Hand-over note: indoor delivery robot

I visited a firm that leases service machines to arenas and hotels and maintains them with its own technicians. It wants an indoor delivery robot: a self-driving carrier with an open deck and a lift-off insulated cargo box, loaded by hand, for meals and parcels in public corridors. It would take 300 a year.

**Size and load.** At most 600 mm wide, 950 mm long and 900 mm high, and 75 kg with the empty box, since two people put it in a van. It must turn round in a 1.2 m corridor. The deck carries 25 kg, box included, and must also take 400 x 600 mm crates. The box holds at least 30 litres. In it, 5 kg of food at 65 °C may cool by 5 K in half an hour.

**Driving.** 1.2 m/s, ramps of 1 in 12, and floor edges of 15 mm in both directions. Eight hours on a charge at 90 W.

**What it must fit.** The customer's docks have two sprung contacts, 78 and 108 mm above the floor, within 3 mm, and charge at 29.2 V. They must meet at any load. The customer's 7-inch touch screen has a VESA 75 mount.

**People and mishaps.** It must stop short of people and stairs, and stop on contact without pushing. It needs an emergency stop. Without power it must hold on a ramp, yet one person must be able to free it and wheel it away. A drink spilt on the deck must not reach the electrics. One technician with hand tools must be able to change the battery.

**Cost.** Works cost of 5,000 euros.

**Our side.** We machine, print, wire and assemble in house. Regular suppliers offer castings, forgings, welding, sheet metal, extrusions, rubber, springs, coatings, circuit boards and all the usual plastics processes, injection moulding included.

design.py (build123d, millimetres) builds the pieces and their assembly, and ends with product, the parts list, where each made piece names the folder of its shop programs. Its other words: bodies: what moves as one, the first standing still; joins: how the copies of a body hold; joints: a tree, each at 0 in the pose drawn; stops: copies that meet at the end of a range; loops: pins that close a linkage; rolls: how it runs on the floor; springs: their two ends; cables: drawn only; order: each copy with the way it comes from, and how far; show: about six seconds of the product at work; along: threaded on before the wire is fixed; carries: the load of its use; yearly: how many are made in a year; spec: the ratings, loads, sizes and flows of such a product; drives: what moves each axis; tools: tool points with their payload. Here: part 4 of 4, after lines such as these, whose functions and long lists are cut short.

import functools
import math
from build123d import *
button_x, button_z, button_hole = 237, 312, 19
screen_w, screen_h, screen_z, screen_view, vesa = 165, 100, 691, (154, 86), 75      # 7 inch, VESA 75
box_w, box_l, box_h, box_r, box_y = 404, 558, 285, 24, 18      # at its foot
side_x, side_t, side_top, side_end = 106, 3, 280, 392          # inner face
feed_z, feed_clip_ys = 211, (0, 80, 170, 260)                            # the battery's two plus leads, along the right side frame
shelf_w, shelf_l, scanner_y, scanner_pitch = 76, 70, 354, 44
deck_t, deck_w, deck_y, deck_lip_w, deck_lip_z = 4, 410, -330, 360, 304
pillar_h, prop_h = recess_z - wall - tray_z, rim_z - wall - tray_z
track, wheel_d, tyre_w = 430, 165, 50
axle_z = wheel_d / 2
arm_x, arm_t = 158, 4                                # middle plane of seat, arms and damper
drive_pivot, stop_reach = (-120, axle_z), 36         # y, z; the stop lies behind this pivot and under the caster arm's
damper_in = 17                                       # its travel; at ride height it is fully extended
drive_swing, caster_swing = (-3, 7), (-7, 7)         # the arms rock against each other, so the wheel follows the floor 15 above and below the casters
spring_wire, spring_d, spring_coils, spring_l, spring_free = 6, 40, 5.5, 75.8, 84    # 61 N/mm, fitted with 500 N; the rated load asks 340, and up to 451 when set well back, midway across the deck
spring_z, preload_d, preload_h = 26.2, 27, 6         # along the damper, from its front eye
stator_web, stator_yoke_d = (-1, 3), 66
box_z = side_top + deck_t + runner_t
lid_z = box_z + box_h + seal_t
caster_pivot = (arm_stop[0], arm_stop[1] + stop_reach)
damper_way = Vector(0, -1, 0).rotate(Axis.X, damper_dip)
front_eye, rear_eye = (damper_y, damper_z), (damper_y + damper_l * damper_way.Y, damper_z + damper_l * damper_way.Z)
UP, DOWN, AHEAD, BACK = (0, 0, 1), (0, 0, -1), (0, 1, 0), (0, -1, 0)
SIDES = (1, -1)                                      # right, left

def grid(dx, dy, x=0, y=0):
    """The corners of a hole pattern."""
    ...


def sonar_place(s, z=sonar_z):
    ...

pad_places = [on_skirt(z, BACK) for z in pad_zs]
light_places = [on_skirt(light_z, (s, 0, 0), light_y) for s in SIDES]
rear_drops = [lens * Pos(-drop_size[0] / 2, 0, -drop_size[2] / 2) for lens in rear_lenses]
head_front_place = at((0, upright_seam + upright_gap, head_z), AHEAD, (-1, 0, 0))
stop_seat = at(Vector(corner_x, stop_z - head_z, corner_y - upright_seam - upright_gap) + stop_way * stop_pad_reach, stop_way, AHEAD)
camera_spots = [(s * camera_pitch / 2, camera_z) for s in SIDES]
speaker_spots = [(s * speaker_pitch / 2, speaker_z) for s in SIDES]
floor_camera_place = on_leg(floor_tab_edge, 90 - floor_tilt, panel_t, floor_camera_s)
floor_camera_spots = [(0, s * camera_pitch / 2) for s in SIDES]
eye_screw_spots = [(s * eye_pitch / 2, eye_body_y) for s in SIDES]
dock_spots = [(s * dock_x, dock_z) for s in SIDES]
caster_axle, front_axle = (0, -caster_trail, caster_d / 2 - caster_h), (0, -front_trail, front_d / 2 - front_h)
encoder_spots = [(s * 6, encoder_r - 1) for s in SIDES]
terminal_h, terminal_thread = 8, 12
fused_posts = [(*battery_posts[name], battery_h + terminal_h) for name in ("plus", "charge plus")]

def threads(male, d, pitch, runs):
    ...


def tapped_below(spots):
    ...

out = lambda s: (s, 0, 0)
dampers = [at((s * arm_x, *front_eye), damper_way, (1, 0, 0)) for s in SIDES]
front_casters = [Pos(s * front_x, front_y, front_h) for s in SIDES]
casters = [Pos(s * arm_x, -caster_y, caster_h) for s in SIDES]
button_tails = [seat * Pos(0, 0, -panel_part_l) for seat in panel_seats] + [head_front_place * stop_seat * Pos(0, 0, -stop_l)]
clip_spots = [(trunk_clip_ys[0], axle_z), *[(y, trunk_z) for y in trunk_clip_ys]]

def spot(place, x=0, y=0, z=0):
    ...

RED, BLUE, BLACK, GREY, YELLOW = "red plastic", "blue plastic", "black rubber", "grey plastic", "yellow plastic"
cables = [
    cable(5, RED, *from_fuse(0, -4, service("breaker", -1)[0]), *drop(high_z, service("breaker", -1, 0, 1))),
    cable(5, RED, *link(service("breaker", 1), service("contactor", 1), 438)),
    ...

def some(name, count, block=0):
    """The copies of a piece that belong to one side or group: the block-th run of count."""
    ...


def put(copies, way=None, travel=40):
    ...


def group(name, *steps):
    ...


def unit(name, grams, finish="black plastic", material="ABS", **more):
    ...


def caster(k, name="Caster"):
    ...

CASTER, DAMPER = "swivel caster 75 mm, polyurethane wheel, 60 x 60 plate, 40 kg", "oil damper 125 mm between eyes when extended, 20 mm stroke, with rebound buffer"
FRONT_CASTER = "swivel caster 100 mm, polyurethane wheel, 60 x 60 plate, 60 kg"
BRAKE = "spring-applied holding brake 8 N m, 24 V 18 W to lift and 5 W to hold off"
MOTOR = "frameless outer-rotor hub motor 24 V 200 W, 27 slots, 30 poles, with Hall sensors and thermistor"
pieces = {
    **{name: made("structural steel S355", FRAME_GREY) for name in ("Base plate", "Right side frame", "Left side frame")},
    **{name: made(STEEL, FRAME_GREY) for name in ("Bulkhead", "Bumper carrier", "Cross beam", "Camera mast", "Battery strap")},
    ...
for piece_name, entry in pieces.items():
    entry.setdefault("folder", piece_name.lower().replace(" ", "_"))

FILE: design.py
catalogue = {       # screws that clamp metal go in with medium thread lock; those that pass through plastics have a nylon patch
    "ISO7380 M3x8": ["Board screw", "Socket screw"], "ISO7380 M3x16": ["Drop sensor screw"], "ISO7380 M4x6": ["Bulkhead foot screw", "Carrier screw", "Mast screw", "Battery tray screw", "Rail screw"],
    "ISO7380 M4x8": ["Driver screw", "Relay screw", "Strap screw", "Shelf screw", "Rear camera screw", "Receiver screw", "Tab screw", "Panel screw", "Screen screw", "Skirt screw"],
    "ISO7380 M4x10": ["Ledge screw", "Unit screw", "Pillar screw", "Top cover screw", "Upright screw", "Head screw"], "ISO7380 M5x10": ["Bulkhead screw", "Tray screw"],
    "ISO7380 M6x10": ["Bracket screw", "Caster screw", "Seat screw"], "ISO7380 M6x12": ["Frame screw", "Fuse screw"],
    "ISO4762 M3x10": ["Encoder screw"], "ISO4762 M6x16": ["Beam screw"], "ISO4762 M6x20": ["Post screw"], "ISO4762 M8x45": ["Clamp screw"],      # the clamp screws are drawn to 6 N m
    "ISO10642 M3x16": ["Strip screw"], "ISO10642 M4x12": ["Hub screw"], "ISO10642 M5x10": ["Deck screw"], "ISO10511 M3": ["Strip nut"],
    "CLINCH M4": ["Ledge nut", "Carrier nut", "Mast nut", "Unit nut", "Rail nut"], "CLINCH M5": ["Bulkhead nut", "Tray nut", "Deck nut"], "CLINCH M6": ["Beam nut", "Frame nut"],
    "STANDOFF M3x8": ["Standoff"], "DIN6799 8": ["Pin clip"], "ORING 119.6x2": ["Hub seal"], "ISO2338 5x10": ["Seat dowel"], "ISO2338 5x16": ["Saddle dowel"], "INSERT M3x4": ["Pod insert"],
    "BEARING 6004": ["Cover bearing inner ring", "Cover bearing outer ring"], "BEARING 6002": ["Cup bearing inner ring", "Cup bearing outer ring"],      # sealed, 2RS
}
pieces |= {name: {"bought": standard} for standard, names in catalogue.items() for name in names}
pieces["Head screw"]["finish"] = "blackened steel"
neck = threads(True, button_hole, 1, [((0, 0, 0), (0, 0, -12))])
pieces |= {
    "Caster plate": unit(CASTER, 150, "zinc steel", "steel"), "Caster fork": unit(CASTER, 140, "zinc steel", "steel"), "Caster wheel": unit(CASTER, 110, "grey rubber", "polyurethane"),
    "Front caster plate": unit(FRONT_CASTER, 150, "zinc steel", "steel"), "Front caster fork": unit(FRONT_CASTER, 170, "zinc steel", "steel"), "Front caster wheel": unit(FRONT_CASTER, 180, "grey rubber", "polyurethane"),
    "Brake body": unit(BRAKE, 840, "blackened steel", "steel"), "Brake disc": unit(BRAKE, 60, "grey paint", "aluminium"),
    "Wave washer": unit("wave washer 15.2 x 20 x 0.3, 1.4 high", 0.3, "blackened steel", "spring steel", flexible=True),
    "Damper body": unit(DAMPER, 110, "black paint", "aluminium", threads=threads(True, preload_d, 1.5, [((0, 0, 14), (0, 0, 32))])), "Damper rod": unit(DAMPER, 70, "chrome", "steel"),
    "Preload ring": unit("damper preload ring M27 x 1.5", 10, "red paint", "aluminium", threads=threads(False, preload_d, 1.5, [((0, 0, 0), (0, 0, preload_h))])),
    "Pivot bush": unit("flanged plain bush 10 x 12 x 5, PTFE-lined bronze", 2, "bronze", "bronze"),
    "Hub motor stator": unit(MOTOR, 1050, "copper", "steel"), "Hub motor rotor": unit(MOTOR, 420, "steel", "steel"),
    "Stator key": unit("parallel key DIN 6885 A 6 x 6 x 10", 3, "steel", "steel"),
    "Axle circlip": unit("circlip DIN 471 20 x 1.2", 1.3, "blackened steel", "spring steel", flexible=True),
    "Cover circlip": unit("circlip DIN 472 42 x 1.75", 5.4, "blackened steel", "spring steel", flexible=True),
    "Encoder head": unit("magnetic encoder read head, 4096 counts a turn", 4, threads=threads(False, 3, 0.5, [((x, y, stator_web[0]), (x, y, stator_web[0] - 8)) for x, y in encoder_spots])),
    "Encoder ring": unit("encoder magnet ring 48 x 60 x 3", 12, "black plastic", "ferrite"),
    "Lead bush": unit("silicone cable bush for a 9.5 mm hole", 0.2, "black rubber", "silicone"), "Axle bush": unit("silicone cable bush for a 10 mm hole", 0.2, "black rubber", "silicone"),
    "Grommet": unit("open grommet 26 mm for a 32 mm hole", 3, "black rubber", "rubber"), "Post grommet": unit("open grommet 15 mm for a 20 mm hole", 1.5, "black rubber", "rubber"),
    **{name: unit(f"hexagon spacer M4 x {h}", round(h / 7), "aluminium", "aluminium", threads=threads(False, 4, 0.7, [((0, 0, 0), (0, 0, 12)), ((0, 0, h), (0, 0, h - 12))]))
       for name, h in (("Pillar", pillar_h), ("Rim pillar", prop_h))},
    "Strip lug": unit("crimp ring lug M3 for 2.5 mm2", 1, "nickel", "copper"),
    "Battery": unit("lithium iron phosphate battery 25.6 V 30 Ah with protection board, thermistor and CAN", 6500, "#23508c plastic",
                    threads=threads(False, 6, 1, [((x, y, z), (x, y, z - terminal_thread)) for x, y, z in fused_posts])),
    "Battery pad": unit("self-adhesive foam pad 36 x 220 x 3", 4, "black rubber", "foam"), "Battery side pad": unit("self-adhesive foam pad 60 x 28 x 5", 1, "black rubber", "foam"),
    "Motor driver": unit("two-channel hub servo driver 20 to 48 V, 15 A rated and 30 A peak, CAN, isolated enable and quick-stop inputs, brake contact that opens on a fault", 430, "black paint", "aluminium"),
    "Mounting rail": unit("top-hat rail EN 60715 35 x 7.5, 166 long", 58, "zinc steel", "steel"), "Service rail": unit("top-hat rail EN 60715 35 x 7.5, 200 long", 70, "zinc steel", "steel"),
    "End clamp": unit("snap-on end clamp for a 35 mm top-hat rail", 12, GREY, "PA6"),
    "Charge fuse": unit("battery-post fuse holder with 15 A 58 V fuse", 45, RED, "copper"), "Charge diodes": unit("rail module with two ideal diodes 40 V 20 A", 150, GREY, "PA6"),
    "Regulator": unit("DC-DC converter 18 to 36 V in, 24 V 72 W out", 210, GREY, "PA6"), "Standby supply": unit("rail DC UPS 24 V 2 A with its own 14 Wh NiMH pack, charger and fuse", 330, GREY, "PA6"),
    "Bumper relay": unit("two-channel relay 24 V for contact strips", 140, "yellow plastic", "PA6"),
    "Skirt socket": unit("flanged socket, 2 poles of 20 A and 20 of 2 A", 18), "Skirt plug": unit("keyed latching plug, 2 poles of 20 A and 20 of 2 A", 14),
    "Motor plug": unit("keyed latching plug, 3 poles of 20 A and 12 of 1 A", 8), "Button plug": unit("keyed latching plug for a 19 mm button or socket, 10 A", 4),
    "Cable clip": unit("self-adhesive cable loop 24 mm", 2, "white plastic", "PA6"), "Edge trim": unit("push-on grommet strip for 6 mm plate, 490 long", 20, "black rubber", "rubber EPDM"),
    "Thumb screw": unit("knurled thumb screw DIN 653 M4 x 12", 7, "nickel", "steel", threads=threads(True, 4, 0.7, [((0, 0, 0), (0, 0, -12))])),
    **{name: unit("two-part polyurethane foam resin, 40 kg/m3", grams, "#e8dca8 plastic", "resin") for name, grams in (("Box foam", 790), ("Lid foam", 250))},
    "Port plug": unit("snap-in blanking plug for a 16 mm hole", 1, "#c8380f plastic", "LDPE"),
    "Fuse holder": unit("battery-post fuse holder with 40 A 58 V fuse", 45, RED, "copper"), "Main switch": unit("miniature circuit breaker 32 A 60 V DC", 110, "white plastic", "PA6"),
    "Logic fuse": unit("fuse terminal with 8 A fuse", 15, GREY, "PA6"), "Brake relay": unit("flange-mounted power relay, coil 24 V DC with suppressor, two break contacts and one make contact 20 A", 80),
    "Contactor": unit("contactor 40 A with a low-level mirror contact, coil 24 V DC with suppressor", 230, GREY, "PA6"), "Safety relay": unit("safety relay 24 V, three safety contacts and a signal contact, with monitored reset", 160, "yellow plastic", "PA6"),
    "Converter": unit("DC-DC converter 18 to 36 V in, 12 V 60 W out", 200, GREY, "PA6"), "Terminal block": unit("three-wire terminal block 10 mm2, 57 A", 30, BLUE, "PA6"),
    "Drop sensor": unit("infrared time-of-flight drop sensor 5 V, 1.5 m, switched output", 15), "Sonar": unit("ultrasonic sensor 20 mm, 5 V", 12, "#2c2c30 plastic"),
    "Laser scanner": unit("2D laser scanner 12 V 3 W, 270 degrees, Ethernet, switched field output", 170, threads=tapped_below(grid(scanner_pitch, scanner_pitch))),
    "Rear camera": unit("USB stereo camera 5 V", 35, threads=tapped_below([(x, 0) for x, _ in eye_screw_spots])),
    "Depth camera": unit("USB depth camera 5 V", 75, threads=tapped_below([(x, 0) for x, _ in camera_spots])),
    "Floor camera": unit("USB short-range depth camera 5 V", 70, threads=tapped_below(floor_camera_spots)), "Microphone": unit("USB microphone 5 V", 4, GREY),
    "Docking receiver": unit("USB infrared docking receiver 5 V, two eyes", 25, GREY, threads=tapped_below([(x, 0) for x, _ in dock_spots])),
    "Touch screen": unit("7 inch USB-C touch screen 5 V 4 W, VESA 75", 380, threads=tapped_below(grid(vesa, vesa))),
    "Speaker": unit("USB speaker 3 W", 70, threads=tapped_below([(x, 0) for x, _ in speaker_spots])),
    "Computer": unit("fanless computer 12 V 20 W", 800, "aluminium", "aluminium"),
    "Router": unit("4G and Wi-Fi router 12 V 4 W", 220, "black paint", "aluminium"),
    "Inertial sensor": unit("inertial sensor 5 V, serial", 35, "red paint", "aluminium"),
    "Antenna": unit("self-adhesive flat antenna", 3),
    "Bumper": unit("rubber safety edge 30 x 10 with contact strip, bent to a U", 380, "#2b2b2d rubber", "rubber EPDM"),
    "Toe strip": unit("rubber safety edge 20 x 10 with contact strip, bent to a U", 130, "#2b2b2d rubber", "rubber EPDM"),
    "Light strip": unit("blue LED strip in a diffuser channel, 24 V 2 W", 25, "#5a8cff plastic", "PC"),
    "Power button": unit("push button 19 mm, two poles, 24 V", 20, threads=neck), "Charge socket": unit("two-pole charge socket 19 mm, 10 A", 20, threads=neck),
    "Reset button": unit("push button 19 mm, one pole, 24 V", 20, BLUE, threads=neck),
    "Brake release button": unit("momentary push button 19 mm, two make contacts and one break contact, 24 V", 24, YELLOW, threads=neck),
    "Panel nut": unit("panel nut M19 x 1", 4, "nickel", "brass", threads=threads(False, button_hole, 1, [((0, 0, 0), (0, 0, 3))])),
    "Stop button": unit("emergency stop button 22 mm, 40 mm head, two break contacts", 45, "#a81c20 plastic", threads=threads(True, 22, 1.5, [((0, 0, 0), (0, 0, -14))])),
    "Stop button nut": unit("ring nut M22 x 1.5", 3, threads=threads(False, 22, 1.5, [((0, 0, 0), (0, 0, 5))])),
    "Stop button seal": unit("sealing washer 22 x 30 x 1, supplied with the button", 0.4, "black rubber", "rubber NBR"),
}

bodies, joints, joins, stops, loops, springs, drives, rollers, order = {"frame": ["Base plate-1"]}, [], [], [], [], [], [], [], []
X, Z = [1, 0, 0], [0, 0, 1]
for k, (s, side) in enumerate(zip(SIDES, ("right", "left"))):
    one, x, outward, inward = (lambda name: f"{name}-{k + 1}"), s * arm_x, out(s), out(-s)
    drive_arm, caster_arm, wheel, damper, rod = (f"{side} {name}" for name in ("drive arm", "caster arm", "wheel", "damper", "damper rod"))
    seat_cheeks, drive_cheeks, caster_cheeks, short_spacers, long_spacers = (some(name, 2, k) for name in ("Seat cheek", "Drive cheek", "Caster cheek", "Short spacer", "Long spacer"))
    bushes, pins, clips = some("Pivot bush", 4, k), some("Seat pin", 3, k), some("Pin clip", 5, k)
    seat_dowels, saddle_dowels = some("Seat dowel", 2, k), some("Saddle dowel", 2, k)
    bodies[drive_arm] = [*map(one, ("Drive web", "Pivot tube", "Axle saddle", "Axle cap", "Axle", "Stator key", "Lead bush", "Axle bush", "Hub motor stator", "Encoder head", "Cover bearing inner ring", "Cup bearing inner ring",
                                    "Wave washer", "Axle circlip", "Brake body", "Front eye pin")), *drive_cheeks, *bushes[:2], clips[3], *saddle_dowels, *some("Clamp screw", 4, k), *some("Encoder screw", 2, k)]
    bodies[wheel] = [*map(one, ("Hub cup", "Hub cover", "Hub motor rotor", "Encoder ring", "Cover bearing outer ring", "Cup bearing outer ring", "Cover circlip", "Hub seal", "Brake disc", "Tyre")), *some("Hub screw", 6, k)]
    bodies[caster_arm] = [one("Caster pad"), one("Rear eye pin"), caster(k)[0], *caster_cheeks, *bushes[2:], clips[4], *some("Caster screw", 4, k + 2)]
    bodies[damper], bodies[rod] = [one("Damper body"), one("Preload ring"), one("Suspension spring"), *short_spacers], [one("Damper rod"), *long_spacers]
    joints += [{"name": drive_arm, "type": "hinge", "on": "frame", "moves": drive_arm, "at": [x, *drive_pivot], "axis": X, "range": list(drive_swing), "holds_by": "load"},
               {"name": wheel, "type": "hinge", "on": drive_arm, "moves": wheel, "at": [s * track / 2, 0, axle_z], "axis": X},
               {"name": caster_arm, "type": "hinge", "on": "frame", "moves": caster_arm, "at": [x, *caster_pivot], "axis": X, "range": list(caster_swing), "holds_by": "load"},
               {"name": damper, "type": "hinge", "on": drive_arm, "moves": damper, "at": [x, *front_eye], "axis": X, "range": [-drive_swing[1], drive_swing[1]]},
               {"name": rod, "type": "slide", "on": damper, "moves": rod, "at": [x, *rear_eye], "axis": list(-damper_way), "range": [0, damper_in]}]
    loops.append({"between": [rod, caster_arm], "at": [x, *rear_eye], "axis": X})
    stops += [{"joint": arm, "at": angle, "between": [plates[0], one("Stop sleeve")]} for arm, swing, plates in ((drive_arm, drive_swing, drive_cheeks), (caster_arm, caster_swing, caster_cheeks)) for angle in swing]
    springs.append({"copy": one("Suspension spring"), "from": [damper, spot(dampers[k], z=spring_z)], "to": [rod, spot(dampers[k], z=spring_z + spring_l)]})
    drives.append({"joint": wheel, "by": [one("Hub motor stator"), one("Hub motor rotor")], "rated": 6, "peak": 15, "speed": 834, "brake": True})
    joins += [[plate, one(base), "weld"] for plates, base in ((seat_cheeks, "Seat foot"), (drive_cheeks, "Drive web"), (drive_cheeks, "Pivot tube"), (caster_cheeks, "Caster pad")) for plate in plates]       # MIG fillets
    joins += [[bush, plate, "press"] for bush, plate in zip(bushes, [one("Pivot tube")] * 2 + caster_cheeks[::s])]
    joins += [[spacer, one(end), "press"] for spacers, end in ((short_spacers, "Damper body"), (long_spacers, "Damper rod")) for spacer in spacers]
    joins += [[clip, held, "snap"] for clip, held in zip(clips, [*pins, one("Front eye pin"), one("Rear eye pin")])]
    joins += [[one("Axle circlip"), one("Axle"), "snap"], [one("Cover circlip"), one("Hub cover"), "snap"]]
    joins += [[peg, one(plate), "press"] for pegs, plate in ((saddle_dowels, "Drive web"), (seat_dowels, "Seat foot")) for peg in pegs]
    joins += [[one(a), one(b), how] for a, b, how in (("Hub motor stator", "Axle", "press"), ("Cup bearing outer ring", "Hub cup", "press"),
              ("Cover bearing outer ring", "Hub cover", "press"), ("Hub motor rotor", "Hub cup", "glue"), ("Tyre", "Hub cup", "glue"), ("Lead bush", "Axle", "press"), ("Axle bush", "Axle", "press"), ("Encoder ring", "Hub cover", "glue"))]
    order += [
        group(f"{side} stator", put(one("Axle")), put([one("Stator key"), one("Lead bush")], UP), put(one("Axle bush"), inward), put(one("Hub motor stator"), outward, 50),
              put(one("Encoder head"), inward, 90), put(some("Encoder screw", 2, k), outward), put(one("Wave washer"), outward)),
        group(f"{side} hub cover", put(one("Hub cover")), put([one("Cover bearing inner ring"), one("Cover bearing outer ring")], outward), put(one("Cover circlip"), outward),
              put(one("Encoder ring"), outward), put(one("Hub seal"), outward)),
        group(f"{side} hub", put(one("Hub cup")), put(one("Tyre"), inward, 60), put(one("Hub motor rotor"), inward, 50), put([one("Cup bearing inner ring"), one("Cup bearing outer ring")], inward, 50),
              put(f"@{side} stator", inward, 60),       # the axle is held in the ram of an arbor press, which keeps the stator off the magnets
              put(f"@{side} hub cover", inward, 90), put(some("Hub screw", 6, k), inward), put(one("Axle circlip"), inward, 70), put([one("Brake body"), one("Brake disc")], inward, 70)),
        group(f"{side} drive channel", put(one("Drive web")), put(drive_cheeks[0], X), put(drive_cheeks[1], out(-1)), put(one("Pivot tube"), X, 80)),
        group(f"{side} drive unit", put(f"@{side} drive channel"), put(bushes[0], outward), put(bushes[1], inward), put(saddle_dowels, UP), put(one("Axle saddle"), UP, 130), put(f"@{side} hub", outward, 80),
              put(one("Axle cap"), UP, 110), put(some("Clamp screw", 4, k), UP, 60)),
        group(f"{side} caster channel", put(one("Caster pad")), put(caster_cheeks, UP)),
        group(f"{side} caster unit", put(f"@{side} caster channel"), put(bushes[2], outward), put(bushes[3], inward), put(caster(k), DOWN), put(some("Caster screw", 4, k + 2), DOWN, 100)),
        group(f"{side} spring damper", put([one("Damper body"), one("Damper rod")]), put(one("Suspension spring"), -damper_way, 120), put(one("Preload ring"), -damper_way),
              put([short_spacers[0], long_spacers[0]], outward), put([short_spacers[1], long_spacers[1]], inward)),
        group(f"{side} seat", put(one("Seat foot")), put(seat_cheeks, UP)),
        group(f"{side} suspension", put(f"@{side} seat"), put(seat_dowels, DOWN), put(f"@{side} drive unit", AHEAD, 80), put(pins[0], outward, 100), put(one("Stop sleeve"), BACK, 50), put(pins[1], outward, 100),
              put(f"@{side} caster unit", UP, 120), put(pins[2], outward, 100), put(f"@{side} spring damper", UP, 70), put([one("Front eye pin"), one("Rear eye pin")], outward, 100), put(clips, UP, 14)),
    ]
    for end, name, carrier, place, axle in (("front", "Front caster", "frame", front_casters[k], front_axle), ("rear", "Caster", caster_arm, casters[k], caster_axle)):
        swivel, roller, (_, caster_fork, caster_wheel) = f"{side} {end} swivel", f"{side} {end} caster wheel", caster(k, name)
        bodies[swivel], bodies[roller] = [caster_fork], [caster_wheel]
        joints += [{"name": swivel, "type": "hinge", "on": carrier, "moves": swivel, "at": spot(place, z=-12), "axis": Z},
                   {"name": roller, "type": "hinge", "on": swivel, "moves": roller, "at": spot(place, *axle), "axis": X}]
        rollers.append([roller, caster_wheel])
bodies["box"], bodies["lid"] = ["Cargo box-1", "Box foam-1", "Port plug-1"], ["Box lid-1", "Lid foam-1", "Lid seal-1", "Vent knob-1"]
joints += [{"name": "box", "type": "slide", "on": "frame", "moves": "box", "at": [0, box_y, box_z], "axis": Z, "range": [0, 200], "loose": True},
           {"name": "lid", "type": "slide", "on": "box", "moves": "lid", "at": [0, box_y, lid_z], "axis": Z, "range": [0, 200], "loose": True}]

base_modules = [f"{name}-1" for name in ("Regulator", "Converter", "Bumper relay", "Terminal block")]
service_modules = [f"{name}-1" for name in ("Charge diodes", "Main switch", "Logic fuse", "Contactor", "Safety relay", "Standby supply")]
base_clamps, service_clamps = some("End clamp", 4), some("End clamp", 2, 2)
tray_units = [(["Computer-1", "Router-1"], (8, 0), []), (["Inertial sensor-1"], (4, 2), some("Standoff", 4))]
for k, (s, side) in enumerate(zip(SIDES, ("Right", "Left"))):
    frame, plate, (units, block, standoffs) = f"{side} side frame-1", f"{side} tray-1", tray_units[k]
    unit_screws, unit_nuts, grommets, cable_clips = some("Unit screw", *block), some("Unit nut", *block), some("Grommet", 2, k), some("Cable clip", len(clip_spots), k)
    cable_clips += [f"Cable clip-{2 * len(clip_spots) + n + 1}" for n in range(len(feed_clip_ys)) if s > 0]
    frame_nuts, ledge_nuts, lamp_standoffs = some("Beam nut", 2, k) + some("Deck nut", 4, k), some("Ledge nut", 2, k) + some("Ledge nut", 2, k + 2), some("Standoff", 2, k + 2)
    joins += [[n, frame, "press"] for n in frame_nuts] + [[g, frame, "snap"] for g in grommets] + [[clip, frame, "glue"] for clip in cable_clips] + [[f"Post grommet-{k + 1}", f"Post-{k + 1}", "snap"]]
    joins += [[f"Motor plug-{k + 1}", "Motor driver-1", "snap"], [f"Skirt plug-{k + 1}", f"Skirt socket-{k + 1}", "snap"]]
    joins += [[n, plate, "press"] for n in some("Tray nut", 4, k) + ledge_nuts + unit_nuts + standoffs + lamp_standoffs] + [[n, f"Bulkhead-{k + 1}", "press"] for n in some("Bulkhead nut", 4, k) + some("Carrier nut", 2, k)]
    joins += [[f"Sonar-{k + 1}", "Rear skirt-1", "glue"], [f"Light strip-{k + 1}", "Rear skirt-1", "glue"], [f"{side} lamp lens-1", "Rear window-1", "glue"], [f"Runner-{k + 1}", "Deck-1", "glue"], [f"Antenna-{k + 1}", "Head back-1", "glue"]]
    joins += [[f"{side} sensor pod-1", "Rear skirt-1", "glue"]] + [[insert, f"{side} sensor pod-1", "press"] for insert in some("Pod insert", 2, k)]
    order += [
        group(f"{side} side", put(frame), put(frame_nuts, DOWN, 10), put(grommets + cable_clips, out(-s)), put(f"Caster bracket-{k + 1}", out(s)), put(some("Bracket screw", 4, k), out(-s)),
              put(caster(k, "Front caster"), DOWN), put(some("Caster screw", 4, k), DOWN, 130)),
        group(f"{side} electronics", put(plate), put(some("Tray nut", 4, k), out(s), 10), put(ledge_nuts + unit_nuts + standoffs, DOWN, 12), put(lamp_standoffs, AHEAD, 12),
              put(units + some("Pillar", 3, k) + some("Rim pillar", 4, k), UP), put(unit_screws, UP), put(some("Pillar screw", 3, k) + some("Pillar screw", 14)[6 + 4 * k:10 + 4 * k], DOWN),
              put(f"Lamp board-{k + 1}", BACK), put(some("Board screw", 2, k + 2), BACK),
              *([put("Control board-1", UP), put(some("Board screw", 4), UP)] if standoffs else [])),
    ]
joins += [[name, "Mounting rail-1", "snap"] for name in base_modules + base_clamps] + [[name, "Service rail-1", "snap"] for name in service_modules + service_clamps]
joins += [[f"Button plug-{k + 1}", f"{name}-1", "snap"] for k, name in enumerate(("Charge socket", "Power button", "Reset button", "Brake release button", "Stop button"))]
joins += [[pad, "Battery tray-1", "glue"] for pad in some("Battery side pad", 4)] + [[pad, "Battery strap-1", "glue"] for pad in some("Battery side pad", 2, 2)]
joins += [[f"{a}-1", f"{b}-1", "glue"] for a, b in (("Battery pad", "Battery strap"), ("Deck seal", "Deck"), ("Load stop", "Deck"), ("Upright seal", "Upright back"), ("Toe strip", "Front skirt"), ("Microphone", "Head back"),
                                                     ("Camera hood", "Upright front"), ("Hood seal", "Camera hood"))]
joins += [["Lid seal-1", "Box lid-1", "press"], ["Vent knob-1", "Box lid-1", "snap"], ["Port plug-1", "Cargo box-1", "snap"], ["Edge trim-1", "Cross beam-1", "snap"]]
joins += [[f"{end} {a}-1", f"{b}-{k + 1}", "glue"] for k, end in enumerate(("Rear", "Front")) for a, b in (("skirt", "Bumper"), ("window", "Lower cover"))]
joins += [[f"Window rib-{k + 1}", f"{end} window-1", "glue"] for k, end in enumerate(("Rear", "Front"))]
joins += [[n, "Base plate-1", "press"] for n in some("Frame nut", 8)] + [[n, "Camera mast-1", "press"] for n in some("Mast nut", 2)]
normal = lambda place, way=1: tuple(Plane(place).z_dir * way)
bulkhead_steps = lambda k: [put(f"Bulkhead-{k + 1}"), put(some("Bulkhead nut", 2, 2 * k), out(-1), 10), put(some("Bulkhead nut", 2, 2 * k + 1), out(1), 10), put(some("Carrier nut", 2, k), (AHEAD, BACK)[k], 10)]
drop_steps = lambda k, way: [put(f"Drop sensor-{k + 1}", way), put(some("Drop sensor screw", 2, k), way)]
order += [       # the frame's harness is laid before the skirts go on; each cover comes with its own leads, and is plugged in
    group("mast", put("Camera mast-1"), put(some("Mast nut", 2), UP, 10)),
    *[group(f"{side} pod", put(f"{side} sensor pod-1"), put(some("Pod insert", 2, k), normal(rear_drops[k]), 10), *drop_steps(k + 2, normal(rear_drops[k]))) for k, side in enumerate(("Right", "Left"))],
    group("tail", *bulkhead_steps(0), put("@mast", UP), put(some("Mast screw", 2), DOWN), put("Rear camera-1", UP), put(some("Rear camera screw", 2), DOWN),
          put("Docking receiver-1", BACK, 60), put(some("Receiver screw", 2), AHEAD)),
    group("nose", *bulkhead_steps(1), put("Laser scanner-1", UP), put(some("Shelf screw", 4), DOWN)),
    group("screen", put("Screen panel-1"), put(["Touch screen-1", "Depth camera-1", "Speaker-1"], AHEAD), put(some("Screen screw", 8), BACK),
          put("Floor camera-1", normal(floor_camera_place)), put(some("Tab screw", 2), normal(floor_camera_place, -1))),
    group("switch panel", put("Switch panel-1"), put(some("Rail nut", 2), BACK, 10), put("Service rail-1", AHEAD), put(some("Rail screw", 2, 1), AHEAD)),
    group("posts", put("Cross beam-1"), put("Edge trim-1", UP), put(some("Post", 2), UP), put(some("Post screw", 8), DOWN), put("Post grommet-1", out(-1)), put("Post grommet-2", out(1)), *drop_steps(0, out(1)), *drop_steps(1, out(-1))),
    group("rear skirt", put("Rear skirt-1"), put("Bumper-1", BACK, 430), put(some("Strip bush", 4), normal(pad_places[0], -1)), put(some("Charging strip", 2), normal(pad_places[0])),
          put(some("Strip screw", 4), normal(pad_places[0])), put(some("Strip lug", 2), normal(pad_places[0], -1)), put(some("Strip nut", 4), normal(pad_places[0], -1)),
          *[put(f"Sonar-{k + 1}", normal(sonar_place(s))) for k, s in enumerate(SIDES)], *[put(f"Light strip-{k + 1}", normal(place)) for k, place in enumerate(light_places)],
          put(["@Right pod", "@Left pod"], BACK)),
    group("front skirt", put("Front skirt-1"), put("Bumper-2", AHEAD, 430), put("Toe strip-1", AHEAD, 110)),
    group("rear cover", put("Lower cover-1"), put("Rear window-1", UP), put("Window rib-1", UP), put("Right lamp lens-1", AHEAD), put("Left lamp lens-1", AHEAD)),
    group("front cover", put("Lower cover-2"), put("Front window-1", UP), put("Window rib-2", UP)),
    group("upright back", put("Upright back-1"), put(["Power button-1", "Charge socket-1", "Upright seal-1"], BACK), put(some("Panel nut", 2), AHEAD)),
    group("upright front", put("Upright front-1"), put("Reset button-1", AHEAD), put("Panel nut-3", BACK), put("Button plug-3", BACK),
          put("Camera hood-1", BACK), put("Hood seal-1", BACK)),
    group("head back", put("Head back-1"), put([*some("Antenna", 2), "Microphone-1"], AHEAD)),
    group("head front", put("Head front-1"), *[put(name, normal(head_front_place * stop_seat), 50) for name in ("Stop button seal-1", "Stop button-1")],
          put("Stop button nut-1", normal(head_front_place * stop_seat, -1), 45),
          put("Button plug-5", normal(button_tails[4], -1)), put("Brake release button-1", AHEAD), put("Panel nut-4", BACK), put("Button plug-4", BACK)),
    group("battery tray", put("Battery tray-1"), put(some("Battery side pad", 2), out(-1)), put(some("Battery side pad", 2, 1), out(1))),
    group("strap", put("Battery strap-1"), put("Battery pad-1", DOWN, 160), put("Battery side pad-5", AHEAD), put("Battery side pad-6", BACK)),
    group("deck", put("Deck-1"), put("Deck seal-1", DOWN)),
    group("box", put("Cargo box-1"), {"put": ["Box foam-1"], "in_place": "poured"}, put("Port plug-1", DOWN)),
    group("lid", put("Box lid-1"), {"put": ["Lid foam-1"], "in_place": "poured"}, put("Lid seal-1", DOWN), put("Vent knob-1", UP)),
    put("Base plate-1"), put(some("Frame nut", 8), DOWN, 10), put(some("Skirt socket", 2), UP), put(some("Socket screw", 4), UP),
    put(["@right suspension", "@left suspension"], UP, 60), put(some("Seat screw", 8), DOWN, 20),
    put(["@Right side", "@Left side"], UP, 200), put(some("Frame screw", 8), UP),
    put("@tail", BACK, 90), put("@nose", AHEAD, 90), put(some("Bulkhead foot screw", 4), UP),
    put(some("Bulkhead screw", 2) + some("Bulkhead screw", 2, 2), out(1)), put(some("Bulkhead screw", 2, 1) + some("Bulkhead screw", 2, 3), out(-1)),
    put("Bumper carrier-1", BACK), put("Bumper carrier-2", AHEAD), put(some("Carrier screw", 2), BACK), put(some("Carrier screw", 2, 1), AHEAD),
    put("@Right electronics", out(1), 160), put("@Left electronics", out(-1), 160), put(some("Tray screw", 4), out(-1)), put(some("Tray screw", 4, 1), out(1)),
    put("@battery tray", UP, 260), put(["Motor driver-1", "Mounting rail-1", *some("Brake relay", 2)], UP, 260),
    put(some("Battery tray screw", 4) + some("Driver screw", 4) + some("Relay screw", 4) + some("Rail screw", 2), UP),
    *[put(name, UP, 260) for name in base_modules + base_clamps], put(some("Motor plug", 2), UP),
    put("@posts", UP), put(some("Beam screw", 4), UP), put(["@screen", "@switch panel"], AHEAD, 100), put(some("Panel screw", 4), out(-1)), put(some("Panel screw", 4, 1), out(1)),
    *[put(name, AHEAD, 90) for name in service_modules + service_clamps],
    put("@rear skirt", BACK, 430), put("@front skirt", AHEAD, 430), put(some("Skirt screw", 12), DOWN, 20),
    *[{"put": [f"Skirt plug-{k + 1}"], "path": [[0, 0, 70], [0, e * 60, 0], [0, 0, 200]]} for k, e in enumerate((1, -1))],
    put("@rear cover", BACK, 430), put("@front cover", AHEAD, 430), put(some("Ledge screw", 8), UP),
    put("Battery-1", UP, 260), put("@strap", UP, 260), put(some("Strap screw", 2), UP), put(["Fuse holder-1", "Charge fuse-1"], UP, 100), put(some("Fuse screw", 2), UP),
    {"put": ["Top cover-1"], "path": [[0, -2.5, 0], [0, 0, 60]]}, put(some("Top cover screw", 6), UP),
    put("@deck", UP), put(some("Deck screw", 8), UP), put([*some("Runner", 2), "Load stop-1"], UP),
    put("@upright back", UP, 500), put(some("Button plug", 2), AHEAD), put("@upright front", AHEAD, 90), put(some("Upright screw", 4), BACK), put(some("Upright screw", 4, 1), AHEAD),
    put("Service door-1", AHEAD), put(some("Thumb screw", 2), AHEAD),
    put("@head back", BACK), put("@head front", AHEAD, 90), put(some("Head screw", 4), BACK), put(some("Head screw", 4, 1), AHEAD),
    put("@box", UP, 60), put("@lid", UP),
]

swivels = {f"{side} {end} swivel": turn for side in ("right", "left") for end, turn in (("front", 180), ("rear", -180))}
product = {
    "name": "Indoor delivery robot with cargo box",
    "yearly": 300,
    "pieces": pieces, "bodies": bodies, "joins": joins, "joints": joints, "stops": stops, "loops": loops, "springs": springs, "drives": drives,
    "rolls": {"along": [0, 1, 0], "wheels": [["right wheel", "Tyre-1"], ["left wheel", "Tyre-2"], *rollers]},
    "tools": [{"on": "Deck-1", "at": [0, box_y, side_top + deck_t], "payload_kg": 25}],
    "carries": [{"on": some("Runner", 2), "newtons": 250}],
    "cables": cables,
    "order": order,
    "show": [{"light": True, "seconds": 0.3}, {"move": {"roll": 700}, "seconds": 1.6},
             {"move": {"right drive arm": 5, "left drive arm": 5, "right caster arm": -4, "left caster arm": -4}, "seconds": 0.4},
             {"move": {"right drive arm": 0, "left drive arm": 0, "right caster arm": 0, "left caster arm": 0}, "seconds": 0.4},
             {"move": {"lid": 150}, "seconds": 1}, {"move": {"lid": 0}, "seconds": 0.8},
             {"move": {"roll": 620, **swivels}, "seconds": 0.5}, {"move": {"roll": 0}, "seconds": 1.3}],
    # the mass is an estimate: 55 kg for the robot and 6.5 kg for the empty box
    "spec": {"size": [540, 850, 800], "grams": 61500, "volts": 25.6, "watts": 90, "run_hours": 8, "mates": [["Screen panel-1", "VESA 75"]]},
}
